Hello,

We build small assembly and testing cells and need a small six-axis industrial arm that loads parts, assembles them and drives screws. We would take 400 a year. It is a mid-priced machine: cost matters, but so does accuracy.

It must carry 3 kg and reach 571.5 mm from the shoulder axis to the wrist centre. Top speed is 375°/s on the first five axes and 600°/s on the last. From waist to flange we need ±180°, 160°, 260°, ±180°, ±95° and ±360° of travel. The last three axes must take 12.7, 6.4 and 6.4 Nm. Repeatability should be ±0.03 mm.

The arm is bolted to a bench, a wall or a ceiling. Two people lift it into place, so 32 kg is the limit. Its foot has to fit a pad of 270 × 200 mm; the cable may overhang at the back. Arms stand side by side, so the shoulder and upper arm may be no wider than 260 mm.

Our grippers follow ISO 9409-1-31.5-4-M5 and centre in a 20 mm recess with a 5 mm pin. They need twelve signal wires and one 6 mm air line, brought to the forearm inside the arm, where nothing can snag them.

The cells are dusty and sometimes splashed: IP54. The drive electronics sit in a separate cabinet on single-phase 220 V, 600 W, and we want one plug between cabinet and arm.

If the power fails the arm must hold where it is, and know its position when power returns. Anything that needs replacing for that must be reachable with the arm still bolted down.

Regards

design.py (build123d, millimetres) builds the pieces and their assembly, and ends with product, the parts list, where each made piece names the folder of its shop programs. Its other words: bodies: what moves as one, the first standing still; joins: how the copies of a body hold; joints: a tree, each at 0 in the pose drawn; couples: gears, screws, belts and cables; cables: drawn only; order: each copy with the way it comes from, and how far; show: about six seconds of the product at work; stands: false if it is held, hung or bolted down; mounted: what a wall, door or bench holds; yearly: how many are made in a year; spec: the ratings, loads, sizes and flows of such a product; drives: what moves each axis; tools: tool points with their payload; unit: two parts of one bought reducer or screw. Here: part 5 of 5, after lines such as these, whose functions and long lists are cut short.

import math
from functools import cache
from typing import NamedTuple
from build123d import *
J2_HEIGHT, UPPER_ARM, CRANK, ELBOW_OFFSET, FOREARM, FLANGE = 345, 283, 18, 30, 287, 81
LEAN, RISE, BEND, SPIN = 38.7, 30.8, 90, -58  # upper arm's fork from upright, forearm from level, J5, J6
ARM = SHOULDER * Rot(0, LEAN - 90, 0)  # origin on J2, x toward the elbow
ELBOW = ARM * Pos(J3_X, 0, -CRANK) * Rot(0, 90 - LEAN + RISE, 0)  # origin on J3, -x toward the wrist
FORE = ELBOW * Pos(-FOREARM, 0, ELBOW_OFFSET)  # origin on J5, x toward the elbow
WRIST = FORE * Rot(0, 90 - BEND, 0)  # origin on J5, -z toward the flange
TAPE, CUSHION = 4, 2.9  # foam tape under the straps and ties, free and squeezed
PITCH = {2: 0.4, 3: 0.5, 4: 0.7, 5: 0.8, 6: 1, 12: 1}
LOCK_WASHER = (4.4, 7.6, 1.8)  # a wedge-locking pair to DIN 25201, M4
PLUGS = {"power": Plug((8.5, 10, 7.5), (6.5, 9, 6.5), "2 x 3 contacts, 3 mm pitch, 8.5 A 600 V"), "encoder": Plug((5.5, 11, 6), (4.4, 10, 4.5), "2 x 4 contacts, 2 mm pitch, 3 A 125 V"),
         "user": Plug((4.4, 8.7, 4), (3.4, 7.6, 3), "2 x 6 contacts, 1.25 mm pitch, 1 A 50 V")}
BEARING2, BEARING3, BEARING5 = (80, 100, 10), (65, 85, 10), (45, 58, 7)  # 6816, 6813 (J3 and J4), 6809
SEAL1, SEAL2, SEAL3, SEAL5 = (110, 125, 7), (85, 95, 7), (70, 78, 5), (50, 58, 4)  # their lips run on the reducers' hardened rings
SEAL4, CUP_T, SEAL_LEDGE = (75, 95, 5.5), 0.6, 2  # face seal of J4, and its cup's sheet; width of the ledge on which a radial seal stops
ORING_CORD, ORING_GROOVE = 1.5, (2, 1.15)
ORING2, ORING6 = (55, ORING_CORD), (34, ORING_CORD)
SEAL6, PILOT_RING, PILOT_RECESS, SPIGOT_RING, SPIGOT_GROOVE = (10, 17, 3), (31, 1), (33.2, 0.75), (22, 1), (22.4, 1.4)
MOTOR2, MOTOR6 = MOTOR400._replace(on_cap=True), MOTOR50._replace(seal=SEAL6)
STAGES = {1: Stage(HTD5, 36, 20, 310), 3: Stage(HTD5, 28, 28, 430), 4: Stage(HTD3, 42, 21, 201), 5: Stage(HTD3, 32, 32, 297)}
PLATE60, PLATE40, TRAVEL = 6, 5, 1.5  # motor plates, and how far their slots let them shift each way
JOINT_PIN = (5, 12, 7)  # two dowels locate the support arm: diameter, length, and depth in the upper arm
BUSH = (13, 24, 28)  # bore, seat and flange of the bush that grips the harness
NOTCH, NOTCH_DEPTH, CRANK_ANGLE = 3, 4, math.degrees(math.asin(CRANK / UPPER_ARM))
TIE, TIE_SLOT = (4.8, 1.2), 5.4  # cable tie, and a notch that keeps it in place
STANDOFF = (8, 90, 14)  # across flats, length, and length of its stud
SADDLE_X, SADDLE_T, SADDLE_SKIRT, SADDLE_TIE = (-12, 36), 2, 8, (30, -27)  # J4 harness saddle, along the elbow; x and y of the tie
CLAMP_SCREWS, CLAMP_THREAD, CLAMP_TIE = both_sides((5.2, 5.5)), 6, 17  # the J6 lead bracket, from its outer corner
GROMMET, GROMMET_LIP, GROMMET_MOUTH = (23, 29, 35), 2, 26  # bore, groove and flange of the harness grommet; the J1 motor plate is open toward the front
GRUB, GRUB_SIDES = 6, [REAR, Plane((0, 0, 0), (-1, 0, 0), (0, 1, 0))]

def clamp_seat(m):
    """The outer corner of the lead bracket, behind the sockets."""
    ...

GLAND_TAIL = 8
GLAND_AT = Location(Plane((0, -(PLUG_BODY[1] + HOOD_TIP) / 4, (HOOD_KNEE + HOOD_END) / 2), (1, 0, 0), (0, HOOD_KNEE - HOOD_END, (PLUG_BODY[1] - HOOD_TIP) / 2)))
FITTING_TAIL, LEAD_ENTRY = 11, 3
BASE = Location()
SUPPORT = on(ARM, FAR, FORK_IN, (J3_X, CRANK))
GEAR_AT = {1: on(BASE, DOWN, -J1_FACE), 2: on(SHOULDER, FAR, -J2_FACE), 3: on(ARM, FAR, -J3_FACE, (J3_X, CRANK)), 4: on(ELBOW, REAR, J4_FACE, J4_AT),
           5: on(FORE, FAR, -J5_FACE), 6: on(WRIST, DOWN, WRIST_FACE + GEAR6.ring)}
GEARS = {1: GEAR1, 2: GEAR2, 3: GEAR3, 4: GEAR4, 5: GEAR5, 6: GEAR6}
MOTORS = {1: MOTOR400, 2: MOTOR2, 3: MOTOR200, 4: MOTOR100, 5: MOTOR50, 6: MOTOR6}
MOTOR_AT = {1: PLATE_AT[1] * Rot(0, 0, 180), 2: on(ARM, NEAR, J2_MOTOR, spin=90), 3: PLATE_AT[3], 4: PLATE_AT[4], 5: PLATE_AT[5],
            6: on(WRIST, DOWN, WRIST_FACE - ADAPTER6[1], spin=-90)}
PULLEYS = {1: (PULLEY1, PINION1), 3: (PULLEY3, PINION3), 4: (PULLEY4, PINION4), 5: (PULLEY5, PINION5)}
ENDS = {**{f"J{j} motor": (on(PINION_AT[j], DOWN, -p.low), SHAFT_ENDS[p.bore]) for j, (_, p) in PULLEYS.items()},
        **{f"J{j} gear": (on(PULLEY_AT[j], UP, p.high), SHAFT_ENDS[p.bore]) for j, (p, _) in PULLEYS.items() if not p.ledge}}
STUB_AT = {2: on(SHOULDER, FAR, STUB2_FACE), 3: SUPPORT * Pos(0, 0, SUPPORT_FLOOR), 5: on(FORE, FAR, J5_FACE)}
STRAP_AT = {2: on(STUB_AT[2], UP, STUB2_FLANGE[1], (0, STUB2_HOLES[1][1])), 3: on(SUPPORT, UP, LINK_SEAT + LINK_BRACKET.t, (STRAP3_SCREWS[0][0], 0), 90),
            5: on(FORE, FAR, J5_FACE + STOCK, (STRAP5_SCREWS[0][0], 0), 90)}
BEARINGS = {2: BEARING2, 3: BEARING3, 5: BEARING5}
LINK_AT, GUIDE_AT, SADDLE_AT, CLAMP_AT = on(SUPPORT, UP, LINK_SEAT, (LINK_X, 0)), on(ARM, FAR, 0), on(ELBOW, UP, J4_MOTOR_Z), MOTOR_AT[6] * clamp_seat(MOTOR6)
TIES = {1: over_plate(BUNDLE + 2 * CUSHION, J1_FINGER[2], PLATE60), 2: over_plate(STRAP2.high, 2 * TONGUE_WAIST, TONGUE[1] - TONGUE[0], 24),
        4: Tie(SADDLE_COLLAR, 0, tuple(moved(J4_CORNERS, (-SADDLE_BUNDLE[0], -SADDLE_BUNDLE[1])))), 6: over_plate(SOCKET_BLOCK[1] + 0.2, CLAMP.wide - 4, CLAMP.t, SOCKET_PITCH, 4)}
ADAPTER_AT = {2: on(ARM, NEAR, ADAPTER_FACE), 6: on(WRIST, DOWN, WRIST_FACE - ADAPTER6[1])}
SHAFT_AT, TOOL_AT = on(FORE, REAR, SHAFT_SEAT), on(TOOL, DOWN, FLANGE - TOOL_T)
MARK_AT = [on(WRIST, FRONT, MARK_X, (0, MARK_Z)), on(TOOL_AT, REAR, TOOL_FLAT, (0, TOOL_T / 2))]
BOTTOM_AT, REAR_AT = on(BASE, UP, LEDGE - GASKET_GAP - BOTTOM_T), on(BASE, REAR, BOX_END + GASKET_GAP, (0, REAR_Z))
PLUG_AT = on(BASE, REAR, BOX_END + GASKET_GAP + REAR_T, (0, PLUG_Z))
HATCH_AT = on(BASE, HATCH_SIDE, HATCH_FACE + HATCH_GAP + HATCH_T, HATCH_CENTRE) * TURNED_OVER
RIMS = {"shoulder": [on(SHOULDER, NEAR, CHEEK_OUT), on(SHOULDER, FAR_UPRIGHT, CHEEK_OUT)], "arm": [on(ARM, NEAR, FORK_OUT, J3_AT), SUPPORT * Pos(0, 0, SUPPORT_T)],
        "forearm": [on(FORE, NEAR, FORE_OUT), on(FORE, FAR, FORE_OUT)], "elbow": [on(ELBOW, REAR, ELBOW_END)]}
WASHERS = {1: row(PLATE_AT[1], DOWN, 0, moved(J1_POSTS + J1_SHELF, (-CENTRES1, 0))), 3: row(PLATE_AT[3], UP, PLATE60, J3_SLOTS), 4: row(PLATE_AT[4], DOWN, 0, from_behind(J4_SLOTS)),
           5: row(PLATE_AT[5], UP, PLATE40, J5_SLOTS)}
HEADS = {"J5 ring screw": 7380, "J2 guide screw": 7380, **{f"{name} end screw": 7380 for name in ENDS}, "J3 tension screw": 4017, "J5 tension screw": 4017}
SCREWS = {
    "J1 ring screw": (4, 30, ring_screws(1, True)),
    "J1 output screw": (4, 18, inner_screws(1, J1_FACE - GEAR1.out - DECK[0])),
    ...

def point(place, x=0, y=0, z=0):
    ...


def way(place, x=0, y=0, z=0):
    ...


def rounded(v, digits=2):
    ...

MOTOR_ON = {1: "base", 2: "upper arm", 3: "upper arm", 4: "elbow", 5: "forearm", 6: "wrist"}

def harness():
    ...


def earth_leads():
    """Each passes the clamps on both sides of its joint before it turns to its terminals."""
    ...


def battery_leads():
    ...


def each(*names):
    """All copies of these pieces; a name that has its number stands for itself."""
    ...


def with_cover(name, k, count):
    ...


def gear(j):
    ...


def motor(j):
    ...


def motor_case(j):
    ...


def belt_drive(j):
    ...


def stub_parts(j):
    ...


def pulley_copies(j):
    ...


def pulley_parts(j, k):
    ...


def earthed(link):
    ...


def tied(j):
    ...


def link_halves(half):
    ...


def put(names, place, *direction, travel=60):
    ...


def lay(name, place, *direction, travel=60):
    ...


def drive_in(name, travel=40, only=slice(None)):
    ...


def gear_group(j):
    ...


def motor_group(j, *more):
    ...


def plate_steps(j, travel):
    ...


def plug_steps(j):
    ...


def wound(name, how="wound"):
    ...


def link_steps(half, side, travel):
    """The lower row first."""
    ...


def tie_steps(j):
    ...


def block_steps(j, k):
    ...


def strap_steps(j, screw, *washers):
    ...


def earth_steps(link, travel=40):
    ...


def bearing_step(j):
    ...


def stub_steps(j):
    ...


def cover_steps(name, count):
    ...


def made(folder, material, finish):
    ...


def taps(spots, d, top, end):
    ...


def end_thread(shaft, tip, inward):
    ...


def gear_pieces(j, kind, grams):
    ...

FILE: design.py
def motor_pieces(j, watts, amps, grams, speeds=""):
    m = MOTORS[j]
    unit = {"bought": f"J{j} AC servo motor 220 V {watts} W {amps} A, {speeds}{m.frame} mm frame, with key, {'shaft seal, ' * bool(m.seal)}24 V brake, 17-bit multi-turn encoder and plugs",
            "material": "steel", "finish": "black paint"}
    clamp = [{"male": False, "d": 3, "pitch": PITCH[3], "from": rounded(point(clamp_seat(m), *spot)), "to": rounded(point(clamp_seat(m), *spot, -CLAMP_THREAD))} for spot in CLAMP_SCREWS]
    return {f"J{j} stator": {**unit, "grams": round(0.52 * grams)},
            f"J{j} rotor": {**unit, "grams": round(0.18 * grams), "finish": "steel", "threads": end_thread(m.shaft, m.reach, -1)},
            f"J{j} brake": {**unit, "grams": round(0.25 * grams), "finish": "dark grey paint", **({"threads": clamp} if m is MOTOR6 else {})},
            f"J{j} encoder": {**unit, "grams": round(0.05 * grams), "material": "PBT-GF30", "finish": "#8a1c1c plastic"},
            f"J{j} motor plug": {**unit, "grams": 2, "material": "PBT-GF30", "finish": "black plastic"},
            f"J{j} encoder plug": {**unit, "grams": 1, "material": "PBT-GF30", "finish": "white plastic"},
            **({f"J{j} motor seal": {**unit, "grams": 1, "material": "rubber NBR", "finish": "black rubber"}} if m.seal else {})}


def bearing_pieces(j, number, size, grams):
    unit = {"bought": f"J{j} ball bearing {number}-2RS, {size[0]} x {size[1]} x {size[2]}", "material": "bearing steel 100Cr6", "finish": "steel"}
    return {f"J{j} bearing inner ring": {**unit, "grams": round(0.35 * grams)}, f"J{j} bearing outer ring": {**unit, "grams": round(0.65 * grams)}}


def hinge(name, parent, body, place, axis, limits=None):
    return {"name": name, "type": "hinge", "on": parent, "moves": body, "at": rounded(point(place), 3), "axis": rounded(axis, 6), **({"range": rounded(limits, 1)} if limits else {})}


def drive(j, motor, drag, average, peak, speed):
    """Rated: the motor's torque through the belt, less the reducer's drag, through its teeth at 85%; or the average torque that the reducer permits, where that is less."""
    belt = STAGES[j].gear / STAGES[j].motor if j in STAGES else 1
    rated = min((motor * belt - drag) * abs(TURNS[j]) * 0.85, average)
    return {"joint": f"J{j}", "by": [f"J{j} stator-1", f"J{j} rotor-1"], "rated": math.floor(10 * rated) / 10, "peak": peak, "speed": speed, "brake": True}


RATIO = {1: 50, 2: 80, 3: 80, 4: 50, 5: 80, 6: 50}
# Seen from the motor's link, a flexspline turns back at the unit's ratio, and a circular spline forward at one more.
TURNS = {1: -RATIO[1], 2: RATIO[2], 3: RATIO[3] + 1, 4: -RATIO[4], 5: RATIO[5] + 1, 6: RATIO[6] + 1}
J2_POSE = -90 - LEAN - CRANK_ANGLE  # upright is -90
J3_POSE = 90 + (180 - RISE) - (180 + J2_POSE)  # straight is +90
J6_POSE = -180 - SPIN  # the zero blocks are in line at 0
ACROSS = Vector(0, -1, 0)
AXES = {1: Vector(0, 0, 1), 2: ACROSS, 3: ACROSS, 4: way(ELBOW, x=-1), 5: ACROSS, 6: way(WRIST, z=-1)}
WHITE, CASTING, BAR, STEEL = "#f2f2f2 paint", "aluminium A356", "aluminium 6061-T6", "mild steel S235"
CONNECTOR = {"bought": "modular heavy-duty connector, size 16B, two levers, sealed flange: 24 contacts 10 A 250 V, 36 contacts 4 A 32 V, two earth terminals, air 6 mm", "material": "aluminium A380", "finish": "#7d7d7d paint"}
FITTING_THREAD = [{"male": True, "d": 12, "pitch": 1, "from": [0, 0, 0], "to": [0, 0, -FITTING_TAIL]}]
FACE_SEAL = "axial face seal {} x {} x {}, NBR lip in a plated steel cup".format(*SEAL4)
FOAM_TAPE = {"bought": f"self-adhesive EPDM foam tape, {TAPE} thick", "material": "foam", "finish": "black rubber", "grams": 0.5}
STAINLESS = "Zero", "Rear", "Connector", "Bottom", "Hatch", "Earth", "J4 tension", "J6 ring"  # the screws that the weather reaches, and those that carry earth
Y_SIDE = 0, 1, 0

product = {
    "name": "Six-axis industrial robot, 3 kg, 571.5 mm",
    "yearly": 400,
    "pieces": {
        "Base": made("base", CASTING, WHITE),
        "Shoulder": made("shoulder", CASTING, WHITE),
        "Upper arm": made("upper_arm", CASTING, WHITE),
        "Support arm": made("support_arm", CASTING, WHITE),
        "Elbow housing": made("elbow", CASTING, WHITE),
        "Forearm": made("forearm", CASTING, WHITE),
        "Wrist": made("wrist", CASTING, WHITE),
        "Shoulder cover": made("shoulder_cover", "ABS", "#f2f2f2 plastic"),
        "Arm cover": made("arm_cover", "ABS", "#f2f2f2 plastic"),
        "Elbow cover": made("elbow_cover", "ABS", "#f2f2f2 plastic"),
        "Forearm cover": made("forearm_cover", "ABS", "#1759b5 plastic"),
        **{f"{name.capitalize()} gasket": made(f"{name}_gasket", "foam", "#f2f2f2 rubber") for name in (*RIMS, "hatch")},
        **{f"{name.capitalize()} gasket": made(f"{name}_gasket", "rubber NBR", "#e6e6e6 rubber") for name in ("rear", "bottom")},
        "Tool flange": made("tool_flange", "steel C45", "blackened steel"),
        "Zero block": made("zero_block", "stainless steel 304", "stainless steel"),
        "Rear plate": made("rear_plate", STEEL, WHITE),
        "Battery hatch": made("battery_hatch", STEEL, WHITE),
        "Bottom plate": made("bottom_plate", STEEL, "zinc steel"),
        **{f"J{j} motor plate": made(f"j{j}_motor_plate", STEEL, "zinc steel") for j in PULLEYS},
        **{f"J{j} {side} pulley": made(f"j{j}_{side}_pulley", BAR, "aluminium") for j in (1, 3, 4) for side in ("gear", "motor")},
        "J5 pulley": made("j5_pulley", BAR, "aluminium"),
        "J5 motor pulley": made("j5_motor_pulley", BAR, "aluminium"),
        **{f"J{j} stub": made(f"j{j}_stub", BAR, "aluminium") for j in STUB_AT},
        **{f"J{j} harness strap": made(f"j{j}_harness_strap", "steel DC01", "zinc steel") for j in STUB_AT},
        **{f"J{j} adapter": made(f"j{j}_adapter", BAR, "aluminium") for j in ADAPTER_AT},
        "J4 shaft": made("j4_shaft", "steel C45", "blackened steel"),
        "Cable tube": made("cable_tube", "free-cutting steel 11SMnPb30", "blackened steel"),
        "Cable sleeve": made("cable_sleeve", "free-cutting steel 11SMnPb30", "blackened steel"),
        "Sleeve mouth": made("sleeve_mouth", "acetal (POM)", "white plastic"),
        "J2 harness guide": made("j2_harness_guide", "PA12", "white plastic"),
        "J4 harness saddle": made("j4_harness_saddle", "PA12", "white plastic"),
        "Connector bracket": made("connector_bracket", "steel DC01", "zinc steel"),
        "J6 lead bracket": made("j6_lead_bracket", "steel DC01", "zinc steel"),
        "Tension block": made("tension_block", STEEL, "zinc steel"),
        "Cell strap": made("cell_strap", "steel DC01", "zinc steel"),
        "Battery board": made("battery_board", "FR4", "green"),
        **gear_pieces(1, "high torque, hollow shaft", 2090), **gear_pieces(2, "high torque, motor bore", 1650), **gear_pieces(3, "solid input shaft", 1100),
        **gear_pieces(4, "high torque, hollow shaft", 900), **gear_pieces(5, "solid input shaft", 470), **gear_pieces(6, "motor bore", 430),
        **motor_pieces(1, 400, 2.6, 1500), **motor_pieces(2, 400, 2.6, 1500), **motor_pieces(3, 200, 1.5, 1150),
        **motor_pieces(4, 100, 1.1, 620, "6500 rpm at most, 3000 rpm rated, "), **motor_pieces(5, 50, 0.9, 500), **motor_pieces(6, 50, 0.9, 500),
        **bearing_pieces(2, 6816, BEARING2, 150), **bearing_pieces(3, 6813, BEARING3, 125), **bearing_pieces(4, 6813, BEARING3, 125), **bearing_pieces(5, 6809, BEARING5, 40),
        **{f"J{j} seal": {"bought": "radial shaft seal {} x {} x {} NBR".format(*size), "material": "rubber NBR", "finish": "black rubber", "grams": grams}
           for j, size, grams in ((1, SEAL1, 24), (2, SEAL2, 15), (3, SEAL3, 8), (5, SEAL5, 5))},
        "J4 seal": {"bought": FACE_SEAL, "material": "rubber NBR", "finish": "black rubber", "grams": 5},
        "J4 seal cup": {"bought": FACE_SEAL, "material": "steel", "finish": "zinc steel", "grams": 21},
        **{f"J{j} belt": {"bought": f"timing belt HTD {s.length}-{s.belt.pitch}M-{s.belt.wide}", "material": "rubber CR", "finish": "black rubber", "grams": round(s.length * s.belt.wide * s.belt.pitch / 1250)}
           for j, s in STAGES.items()},
        **{f"J{j} bearing O-ring": {"bought": f"ORING {size[1]}x{ORING_CORD}"} for j, size in BEARINGS.items()},
        **{f"{name} O-ring": {"bought": "ORING {}x{}".format(*size)} for name, size in (("J2", ORING2), ("J6", ORING6), ("J6 pilot", PILOT_RING), ("Flange", SPIGOT_RING))},
        # Screws in metal are class 12.9 (A2-70 where stainless), set with threadlocker, which also seals the through holes. Cover screws have a nylon patch, and get 0.2 Nm.
        **{name: {"bought": f"ISO{HEADS.get(name, 4762)} M{d}x{length}", "finish": "stainless steel" if "cover" in name or name.startswith(STAINLESS) else "blackened steel"}
           for name, (d, length, _) in SCREWS.items()},
        **{f"J{j} gear set screw": {"bought": f"ISO4026 M4x{GRUB}"} for j in (1, 4)},
        **{f"{name} end washer": {"bought": "wide washer {} x {} x {}".format(*end.washer), "material": "steel", "finish": "zinc steel", "grams": round(end.washer[1] ** 2 * end.washer[2] / 175, 1)}
           for name, (_, end) in ENDS.items()},
        **{f"J{j} washer": {"bought": "ISO7089 M4"} for j in WASHERS},
        "J3 strap lock washer": {"bought": "wedge-locking washer pair M4, DIN 25201, {} x {} x {}".format(*LOCK_WASHER), "material": "steel", "finish": "zinc steel", "grams": 0.4},
        "Sealing washer": {"bought": "NYLON M3"},
        "Earth terminal": {"bought": "serrated ring terminal M4 for 1.5 mm2, tinned", "material": "copper", "finish": "zinc steel", "grams": 0.7},
        "Harness grommet": {"bought": f"split cable grommet, bore {GROMMET[0]}, for a hole of {GROMMET[1]} in {PLATE60} mm plate", "material": "rubber NBR", "finish": "black rubber", "grams": 4},
        "Harness bush": {"bought": f"split cable bush, bore {BUSH[0]}, for a hole of {BUSH[1]}", "material": "rubber NBR", "finish": "black rubber", "grams": 4},
        **{f"J{j} cable tie": {"bought": f"cable tie {TIE[0]} x 250, heat stabilised", "material": "PA6", "finish": "black plastic", "grams": 1} for j in TIES},
        **{f"Arm {kind} {half}": {"bought": f"in-line crimp connector with panel ears, keyed and latched: {plug.contacts}", "material": "PA6", "finish": "black plastic" if kind == "power" else "white plastic",
                                  "grams": 2 if kind == "power" else 1} for kind, plug in PLUGS.items() for half in ("socket", "plug")},
        **{name: FOAM_TAPE for name in ("Cell pad", *[f"J{j} harness cushion" for j in STRAP_AT], *[f"J{j} tie cushion" for j in TIES])},
        "J2 standoff": {"bought": f"hexagon standoff M5 x {STANDOFF[1]}, male and female, {STANDOFF[0]} across flats", "material": "steel", "finish": "zinc steel", "grams": 39,
                        "threads": [{"male": True, "d": 5, "pitch": PITCH[5], "from": [0, 0, 0], "to": [0, 0, -STANDOFF[2]]}, *taps([(0, 0)], 5, STANDOFF[1], STANDOFF[1] - STANDOFF[2])]},
        "Lock nut": {"bought": "ISO4035 M3"},
        "Support arm dowel": {"bought": "ISO2338 {}x{}".format(*JOINT_PIN)},
        "Board spacer": {"bought": "nylon spacer 3.2 x 6 x 5", "material": "PA6", "finish": "white plastic", "grams": 0.1},
        "Backup cell": {"bought": "primary cell ER14505 3.6 V 2.4 Ah, with leads and plug", "material": "steel", "finish": "#1c78c0 plastic", "grams": 19},
        "Connector housing": {**CONNECTOR, "grams": 130},
        "Connector insert": {**CONNECTOR, "material": "PC", "finish": "grey plastic", "grams": 110},
        "Connector hood": {**CONNECTOR, "grams": 210, "threads": [{"male": False, "d": 32, "pitch": 1.5, "from": rounded(point(GLAND_AT), 3), "to": rounded(point(GLAND_AT, z=-GLAND_TAIL), 3)}]},
        "Connector lever": {**CONNECTOR, "material": "steel", "grams": 25},
        "Cable gland": {"bought": "cable gland M32 x 1.5, nickel-plated brass", "material": "brass", "finish": "chrome", "grams": 75,
                        "threads": [{"male": True, "d": 32, "pitch": 1.5, "from": [0, 0, 0], "to": [0, 0, -GLAND_TAIL]}]},
        "User socket": {"bought": "panel socket M12, 12 pins, with dust cap", "material": "brass", "finish": "black plastic", "grams": 18, "threads": FITTING_THREAD},
        "Air fitting": {"bought": "push-in bulkhead fitting for 6 mm tube, M12 x 1", "material": "brass", "finish": "chrome", "grams": 16, "threads": FITTING_THREAD},
    },
    "bodies": {
        "base": ["Base-1"],
        "shoulder": each("Shoulder", "Cable tube", "J1 flexspline", "J1 ring screw", "J2 flexspline", "J2 ring screw", "J2 seal")
        + earthed("shoulder") + stub_parts(2) + with_cover("Shoulder", 1, 5) + with_cover("Shoulder", 2, 5),
        "upper arm": each("Upper arm", "Support arm", "Support arm screw", "Support arm dowel", "J2 circular spline", "J2 output screw", "J2 adapter", "J2 adapter screw", "J2 O-ring",
                          "J2 bearing outer ring", "J2 bearing O-ring", "J3 flexspline", "J3 ring screw", "J3 seal", "J3 belt", "Tension block-1", "Lock nut-1", "J3 block screw",
                          "J2 standoff", "J2 harness guide", "J2 guide screw", "Connector bracket", "J3 strap lock washer", "J3 strap screw")
        + link_halves("socket") + link_halves("plug") + tied(2) + earthed("upper arm") + motor_case(2) + belt_drive(3) + stub_parts(3) + with_cover("Arm", 1, 5) + with_cover("Arm", 2, 5),
        "elbow": each("Elbow housing", "J3 circular spline", "J3 output screw", "J3 bearing outer ring", "J3 bearing O-ring", "J4 circular spline", "J4 output screw", "J4 bearing outer ring", "J4 belt",
                      "Sealing washer", "J4 harness saddle") + tied(4) + earthed("elbow") + belt_drive(4) + with_cover("Elbow", 1, 4),
        "forearm": each("Forearm", "J4 shaft", "J4 shaft screw", "Cable sleeve", "Sleeve mouth", "J4 flexspline", "J4 ring screw", "J4 bearing inner ring", "J5 flexspline", "J5 ring screw", "J5 seal", "J5 belt",
                        "Tension block-2", "Lock nut-2", "J5 block screw", "J5 strap screw", "J4 seal", "J4 seal cup", "Harness bush", "User socket", "Air fitting")
        + earthed("forearm") + belt_drive(5) + stub_parts(5) + with_cover("Forearm", 1, 5) + with_cover("Forearm", 2, 5),
        "wrist": each("Wrist", "J5 circular spline", "J5 output screw", "J5 bearing outer ring", "J5 bearing O-ring", "J6 flexspline", "J6 ring screw", "J6 adapter", "J6 adapter screw", "J6 O-ring", "Zero block-1",
                      "J6 pilot O-ring", "J6 motor seal", "J6 lead bracket", "J6 bracket screw") + each("Zero block screw")[:2] + tied(6) + motor_case(6),
        "flange": each("Tool flange", "Flange O-ring", "J6 circular spline", "Flange screw", "Zero block-2") + each("Zero block screw")[2:],
        **{f"J{j} input": each(f"J{j} wave generator") + pulley_parts(j, 0) for j in PULLEYS},
        **{f"J{j} motor shaft": each(f"J{j} rotor") + pulley_parts(j, 1) for j in PULLEYS},
        **{f"J{j} input": each(f"J{j} wave generator", f"J{j} rotor", f"J{j} shaft screw") for j in ADAPTER_AT},
    },
    "joins": [
        *[[f"J{j} seal-1", link, "press"] for j, link in ((1, "Base-1"), (2, "Shoulder-1"), (3, "Upper arm-1"), (5, "Forearm-1"))],
        ["J4 seal cup-1", "Forearm-1", "press"],
        *[[f"J{j} bearing inner ring-1", f"J{j} stub-1", "press"] for j in STUB_AT],
        ["J4 bearing inner ring-1", "J4 shaft-1", "press"],
        ["Cable sleeve-1", "J4 shaft-1", "press"],
        ["Harness bush-1", "Forearm-1", "press"],
        ["Sleeve mouth-1", "Cable sleeve-1", "press"],
        *[[f"J{j} cable tie-1", f"J{j} tie cushion-1", "tie"] for j in TIES],
        *[[f"J{j} cable tie-1", f"{carrier}-1", "tie"] for j, carrier in ((1, "J1 motor plate"), (2, "J2 harness guide"), (4, "J4 stator"), (4, "J4 harness saddle"), (6, "J6 lead bracket"))],
        *[[copy, "Connector bracket-1", "snap"] for copy in link_halves("socket")],
        *[[pin, "Upper arm-1", "press"] for pin in each("Support arm dowel")],  # m6 in H7 is a light drive fit, and the pins are shut in
        ["Cell pad-1", "Battery hatch-1", "glue"],
    ],
    # With J4 rolled over 10 degrees the controller stops J3 at 232 degrees, before the forearm's covers meet the barrel.
    # The ranges are limits in the controller; there are no stop blocks
    "joints": [
        hinge("J1", "base", "shoulder", GEAR_AT[1], AXES[1], (-180, 180)),
        hinge("J2", "shoulder", "upper arm", ARM, AXES[2], (-155 - J2_POSE, 5 - J2_POSE)),
        hinge("J3", "upper arm", "elbow", ELBOW, AXES[3], (-20 - J3_POSE, 240 - J3_POSE)),
        hinge("J4", "elbow", "forearm", GEAR_AT[4], AXES[4], (-180, 180)),
        hinge("J5", "forearm", "wrist", FORE, AXES[5], (-95 - BEND, 95 - BEND)),
        hinge("J6", "wrist", "flange", GEAR_AT[6], AXES[6], (-360 - J6_POSE, 360 - J6_POSE)),
        *[hinge(f"J{j} input", MOTOR_ON[j], f"J{j} input", GEAR_AT[j], AXES[j]) for j in GEARS],
        *[hinge(f"J{j} motor", MOTOR_ON[j], f"J{j} motor shaft", MOTOR_AT[j], AXES[j]) for j in PULLEYS],
    ],
    "couples": [
        *[{"follows": f"J{j} input", "drive": f"J{j}", "ratio": turns, "between": [f"J{j} wave generator-1", f"J{j} {'flexspline' if abs(turns) == RATIO[j] else 'circular spline'}-1"], "unit": True}
          for j, turns in TURNS.items()],
        *[{"follows": f"J{j} motor", "drive": f"J{j} input", "between": list(pulley_copies(j)[::-1]), "belt": f"J{j} belt-1"} for j in PULLEYS],
    ],
    # At top speed the J1 motor turns at 5,600 rpm and J4's at 6,250, their hollow shafts at 3,100, the other motors at 5,100 at most.
    # J6's reducer has no input bearing; only its motor's shaft seal drags. The arm is sealed: the losses leave through the castings, which run about 15 K warm.
    "drives": [drive(1, 1.27, 0.56, 72, 127, 375), drive(2, 1.27, 0.15, 113, 178, 375), drive(3, 0.637, 0.11, 47, 74, 375),
               drive(4, 0.318, 0.27, 34, 44, 375), drive(5, 0.159, 0.044, 11, 23, 375), drive(6, 0.159, 0.015, 6.9, 18, 600)],
    "tools": [{"on": "Tool flange-1", "at": rounded(point(WRIST, z=-FLANGE)), "payload_kg": 3}],
    # All rails come from the cabinet (220 V, 3.2 A), which fuses them, through the base connector; its two-channel stop circuit takes the torque off and drops the brakes.
    # Motor phases, 220 V from six servo stages: J1 and J2 2.6 A (8 A peak), J3 1.5 A (4.6), J4 1.1 A (3.5), J5 and J6 0.9 A (2.9). Orange leads: U, V, W and earth, 0.35 mm2 (1.3 across).
    # Brakes, 24 V 0.3 A each from the cabinet's brake relays: two cores of 0.15 mm2 (0.9 across) in each orange lead.
    # Encoders, 5 V 0.1 A each from their servo stages: green leads, three pairs (supply, data, backup) of 0.1 mm2 (0.75 across) under one served screen.
    # The leads have no sheath: they are loose, greased, fine-stranded ETFE cores in a thin braid, which bear the twist that a sheathed cable doesn't.
    # In the connector the phases and the brakes' feeds take the 10 A contacts; the returns of the brakes and of the encoders share theirs in pairs.
    # Backup, 3.6 V 0.3 mA from two cells behind the hatch: red and black leads to the battery board (a diode for each cell, a 100 ohm limiter), a grey lead on to the backup pairs.
    # Earth: yellow leads of 1.5 mm2 from the connector to the base and to the shoulder, and on from link to link as far as the forearm; one lead to a terminal, one terminal to a screw, set dry on a bare machined face.
    # The wrist is earthed by the J6 motor's earth core, through the motor's flange and the bare J6 adapter.
    # User line, 12 cores for 24 V 0.5 A (grey), and 6 mm air tube (blue): from the connector to the two fittings on the forearm.
    # The harness is made up and tested on the bench: the lower loom on the base's insert, and the upper leads singly. All that goes beyond J3 but the air tube parts at the connector bracket.
    # Each lead has a small plug or an eye at one end at least, by which it is threaded through the J1 tube or the J4 sleeve: earth first, then power, encoders, user line, and the air tube last. No contact is pinned on the robot.
    # Every lead is clamped on both sides of each joint that it crosses, with that joint at the middle of its range. The J1 belt slips over the base's insert, the J4 belt over the unplugged upper leads.
    "cables": harness() + earth_leads() + battery_leads(),
    "order": [
        {"put": ["Base-1"]},
        put("J1 seal", BASE),
        gear_group(1),
        {"group": "shoulder", "steps": [{"put": ["Shoulder-1"]}, put("J2 seal", BASE, 0, -1, 0), put("Cable tube", BASE, 0, 0, -1, travel=100), lay("J1 gear", GEAR_AT[1], travel=120), drive_in("J1 ring screw")]},
        lay("shoulder", BASE, travel=120),
        drive_in("J1 output screw", 190),
        put("J1 belt", BASE, 0, 0, -1, travel=170),  # it is hung on the gear's pulley; the motor's pulley then enters it with its open side
        motor_group(1, put("Harness grommet", BASE, -1, 0, 0, travel=40)),
        {"put": ["@J1 motor"], "path": [[0, 0, -45], [-8, 0, 0], [0, 0, -140]]},
        *plate_steps(1, 150),
        drive_in("J1 tension screw"),  # later it is reached through the rear plate, with the connector housing off
        *earth_steps("base", 150),
        *plug_steps(1),
        *tie_steps(1),  # the lower loom has come in through the rear window and up the tube; it is led on as each joint closes
        {"group": "upper arm", "steps": [{"put": ["Upper arm-1"]}, put("J2 adapter", ADAPTER_AT[2]), drive_in("J2 adapter screw"), put("J2 O-ring", ADAPTER_AT[2]), put("J3 seal", ADAPTER_AT[2]),
                                         put("J2 bearing O-ring", SUPPORT), put("Support arm dowel", SUPPORT)]},
        lay("upper arm", BASE, travel=170),
        put(gear(2), GEAR_AT[2], 0, 0, -1),
        drive_in("J2 ring screw"),
        drive_in("J2 output screw", 180),
        put(motor(2), BASE, *Y_SIDE, travel=200),
        drive_in("J2 motor screw", 180),
        put("J2 standoff", GUIDE_AT, travel=180),
        drive_in("J2 shaft screw"),
        put("J2 harness guide", GUIDE_AT, travel=100),
        drive_in("J2 guide screw", 70),
        *plug_steps(2),  # the leads have been passed through the stub and its bearing first
        *tie_steps(2),
        *stub_steps(2),
        *strap_steps(2, "stub"),
        *earth_steps("shoulder"),
        gear_group(3),
        lay("J3 gear", GEAR_AT[3], 0, 0, -1),
        drive_in("J3 ring screw"),
        put("Elbow housing", BASE, *Y_SIDE, travel=130),
        drive_in("J3 output screw", 130),
        put("J3 bearing O-ring", SUPPORT),
        {"group": "support", "steps": [{"put": ["Support arm-1"]}, put("J3 stub", SUPPORT), drive_in("J3 stub screw"), bearing_step(3)]},
        lay("support", SUPPORT),
        drive_in("Support arm screw"),
        motor_group(3),
        lay("J3 motor", MOTOR_AT[3], travel=140),
        *block_steps(3, 1),
        *plate_steps(3, 40),
        wound("J3 belt"),
        *plug_steps(3),
        {"group": "connectors", "steps": [{"put": ["Connector bracket-1"]}, *link_steps("socket", -1, 20)]},
        lay("connectors", LINK_AT),
        *strap_steps(3, "strap", "J3 strap lock washer"),

        *link_steps("plug", 1, 10),
        *earth_steps("upper arm"),
        gear_group(4),
        {"group": "J4 shaft", "steps": [{"put": ["J4 shaft-1"]}, bearing_step(4), put("Cable sleeve", SHAFT_AT, 0, 0, -1, travel=100)]},
        {"group": "forearm", "steps": [{"put": ["Forearm-1"]}, put("J5 seal", BASE, 0, -1, 0), put(["User socket", "Air fitting"], FORE), put(["J4 seal", "J4 seal cup"], SHAFT_AT), lay("J4 shaft", SHAFT_AT),
                                       drive_in("J4 shaft screw", 100), lay("J4 gear", SHAFT_AT, travel=100), drive_in("J4 ring screw")]},
        lay("forearm", ELBOW, -1, 0, 0, travel=100),
        drive_in("J4 output screw", 110),
        put("Sleeve mouth", ELBOW, 1, 0, 0, travel=100),
        put("J4 belt", ELBOW, 1, 0, 0, travel=100),
        motor_group(4),
        {"put": ["@J4 motor"], "path": [rounded(way(ELBOW, x=25)), rounded(way(ELBOW, z=16)), rounded(way(ELBOW, x=100))]},
        *plate_steps(4, 110),
        # The J4 belt is tensioned with the elbow stretched, where a straight driver reaches this screw.
        *[{"put": [copy], "path": [rounded(way(ELBOW, z=-20)), rounded(way(ELBOW, x=-80))]} for copy in each("Sealing washer", "J4 tension screw")],
        {"put": ["J4 harness saddle-1"], "path": [rounded(way(ELBOW, z=SADDLE_SKIRT + 2)), rounded(way(ELBOW, x=100))]},
        *plug_steps(4),  # the upper leads are threaded now, through the J3 stub and the sleeve; the split bush then closes round them
        *earth_steps("elbow"),
        *tie_steps(4),
        {"put": ["Harness bush-1"], "path": [rounded(way(FORE, x=-18)), rounded(way(FORE, y=80))]},
        put("Wrist", FORE, -1, 0, 0, travel=100),
        gear_group(5),
        lay("J5 gear", GEAR_AT[5], 0, 0, -1),
        drive_in("J5 ring screw"),
        drive_in("J5 output screw", 90),
        put("J5 bearing O-ring", STUB_AT[5]),
        *stub_steps(5),
        drive_in("J5 stub screw"),
        motor_group(5),
        lay("J5 motor", MOTOR_AT[5], travel=110),
        *block_steps(5, 2),
        *plate_steps(5, 40),
        wound("J5 belt"),
        *plug_steps(5),
        *earth_steps("forearm"),
        {"group": "J6 drive", "steps": [{"put": ["J6 adapter-1"]}, put("J6 O-ring", GEAR_AT[6]), put(gear(6), GEAR_AT[6]), drive_in("J6 adapter screw"),
                                        put("J6 pilot O-ring", GEAR_AT[6], 0, 0, -1), put([*motor(6), "J6 motor seal"], GEAR_AT[6], 0, 0, -1), drive_in("J6 motor screw", 100), drive_in("J6 shaft screw")]},
        lay("J6 drive", GEAR_AT[6], travel=110),
        drive_in("J6 ring screw"),
        put("J6 lead bracket", CLAMP_AT),
        drive_in("J6 bracket screw"),
        *plug_steps(6),
        *tie_steps(6),
        *strap_steps(5, "strap"),
        {"group": "flange", "steps": [{"put": ["Tool flange-1"]}, put("Flange O-ring", TOOL_AT, 0, 0, -1, travel=20)]},
        lay("flange", TOOL_AT),
        drive_in("Flange screw"),
        *[step for k, place in enumerate(MARK_AT) for step in (put(f"Zero block-{k + 1}", place, travel=20), drive_in("Zero block screw", 20, slice(2 * k, 2 * k + 2)))],
        put("Rear gasket", REAR_AT),
        put("Rear plate", REAR_AT),
        drive_in("Rear plate screw"),
        put(["Connector housing", "Connector insert", "Connector lever", "Connector hood"], PLUG_AT),
        drive_in("Connector screw"),
        put("Cable gland", PLUG_AT * GLAND_AT, travel=20),
        put("Bottom gasket", BASE, 0, 0, -1),
        put("Bottom plate", BASE, 0, 0, -1),
        drive_in("Bottom plate screw"),
        {"group": "hatch", "steps": [{"put": ["Battery hatch-1"]}, *[put(name, HATCH_AT) for name in ("Hatch gasket", "Board spacer", "Battery board")], drive_in("Board screw"),
                                     *[put(name, HATCH_AT) for name in ("Cell pad", "Backup cell-1", "Backup cell-2", "Cell strap")], drive_in("Cell strap screw")]},
        lay("hatch", HATCH_AT, 0, 0, -1),
        drive_in("Hatch screw"),
        *cover_steps("Shoulder", 5),
        *cover_steps("Arm", 5),
        *cover_steps("Elbow", 4),
        *cover_steps("Forearm", 5),
    ],
    "show": [
        {"move": {"J1": -45, "J2": 70, "J3": -5, "J5": -35}, "seconds": 1.3},
        {"move": {"J2": 88, "J3": -8, "J5": -50, "J6": 90}, "seconds": 0.7},
        {"move": {"J2": 50, "J3": -25, "J5": -20}, "seconds": 0.7},
        {"move": {"J1": 140, "J4": 90, "J5": -130, "J6": -180}, "seconds": 1.5},
        {"move": {"J2": 85, "J3": -15, "J4": 0, "J5": -40}, "seconds": 0.9},
        {"move": {"J1": 0, "J2": 0, "J3": 0, "J5": 0, "J6": 0}, "seconds": 1.4},
    ],
    "stands": False,
    "mounted": ["Base-1"],
    "spec": {"grams": 27000, "volts": 220, "watts": 600, "ip": 54, "mates": [["Tool flange-1", "PCD 31.5"]],
             "loads": [{"joint": joint, "newton_metres": torque} for joint, torque in (("J1", 127), ("J2", 178), ("J3", 74), ("J4", 12.7), ("J5", 6.4), ("J6", 6.4))]},
}
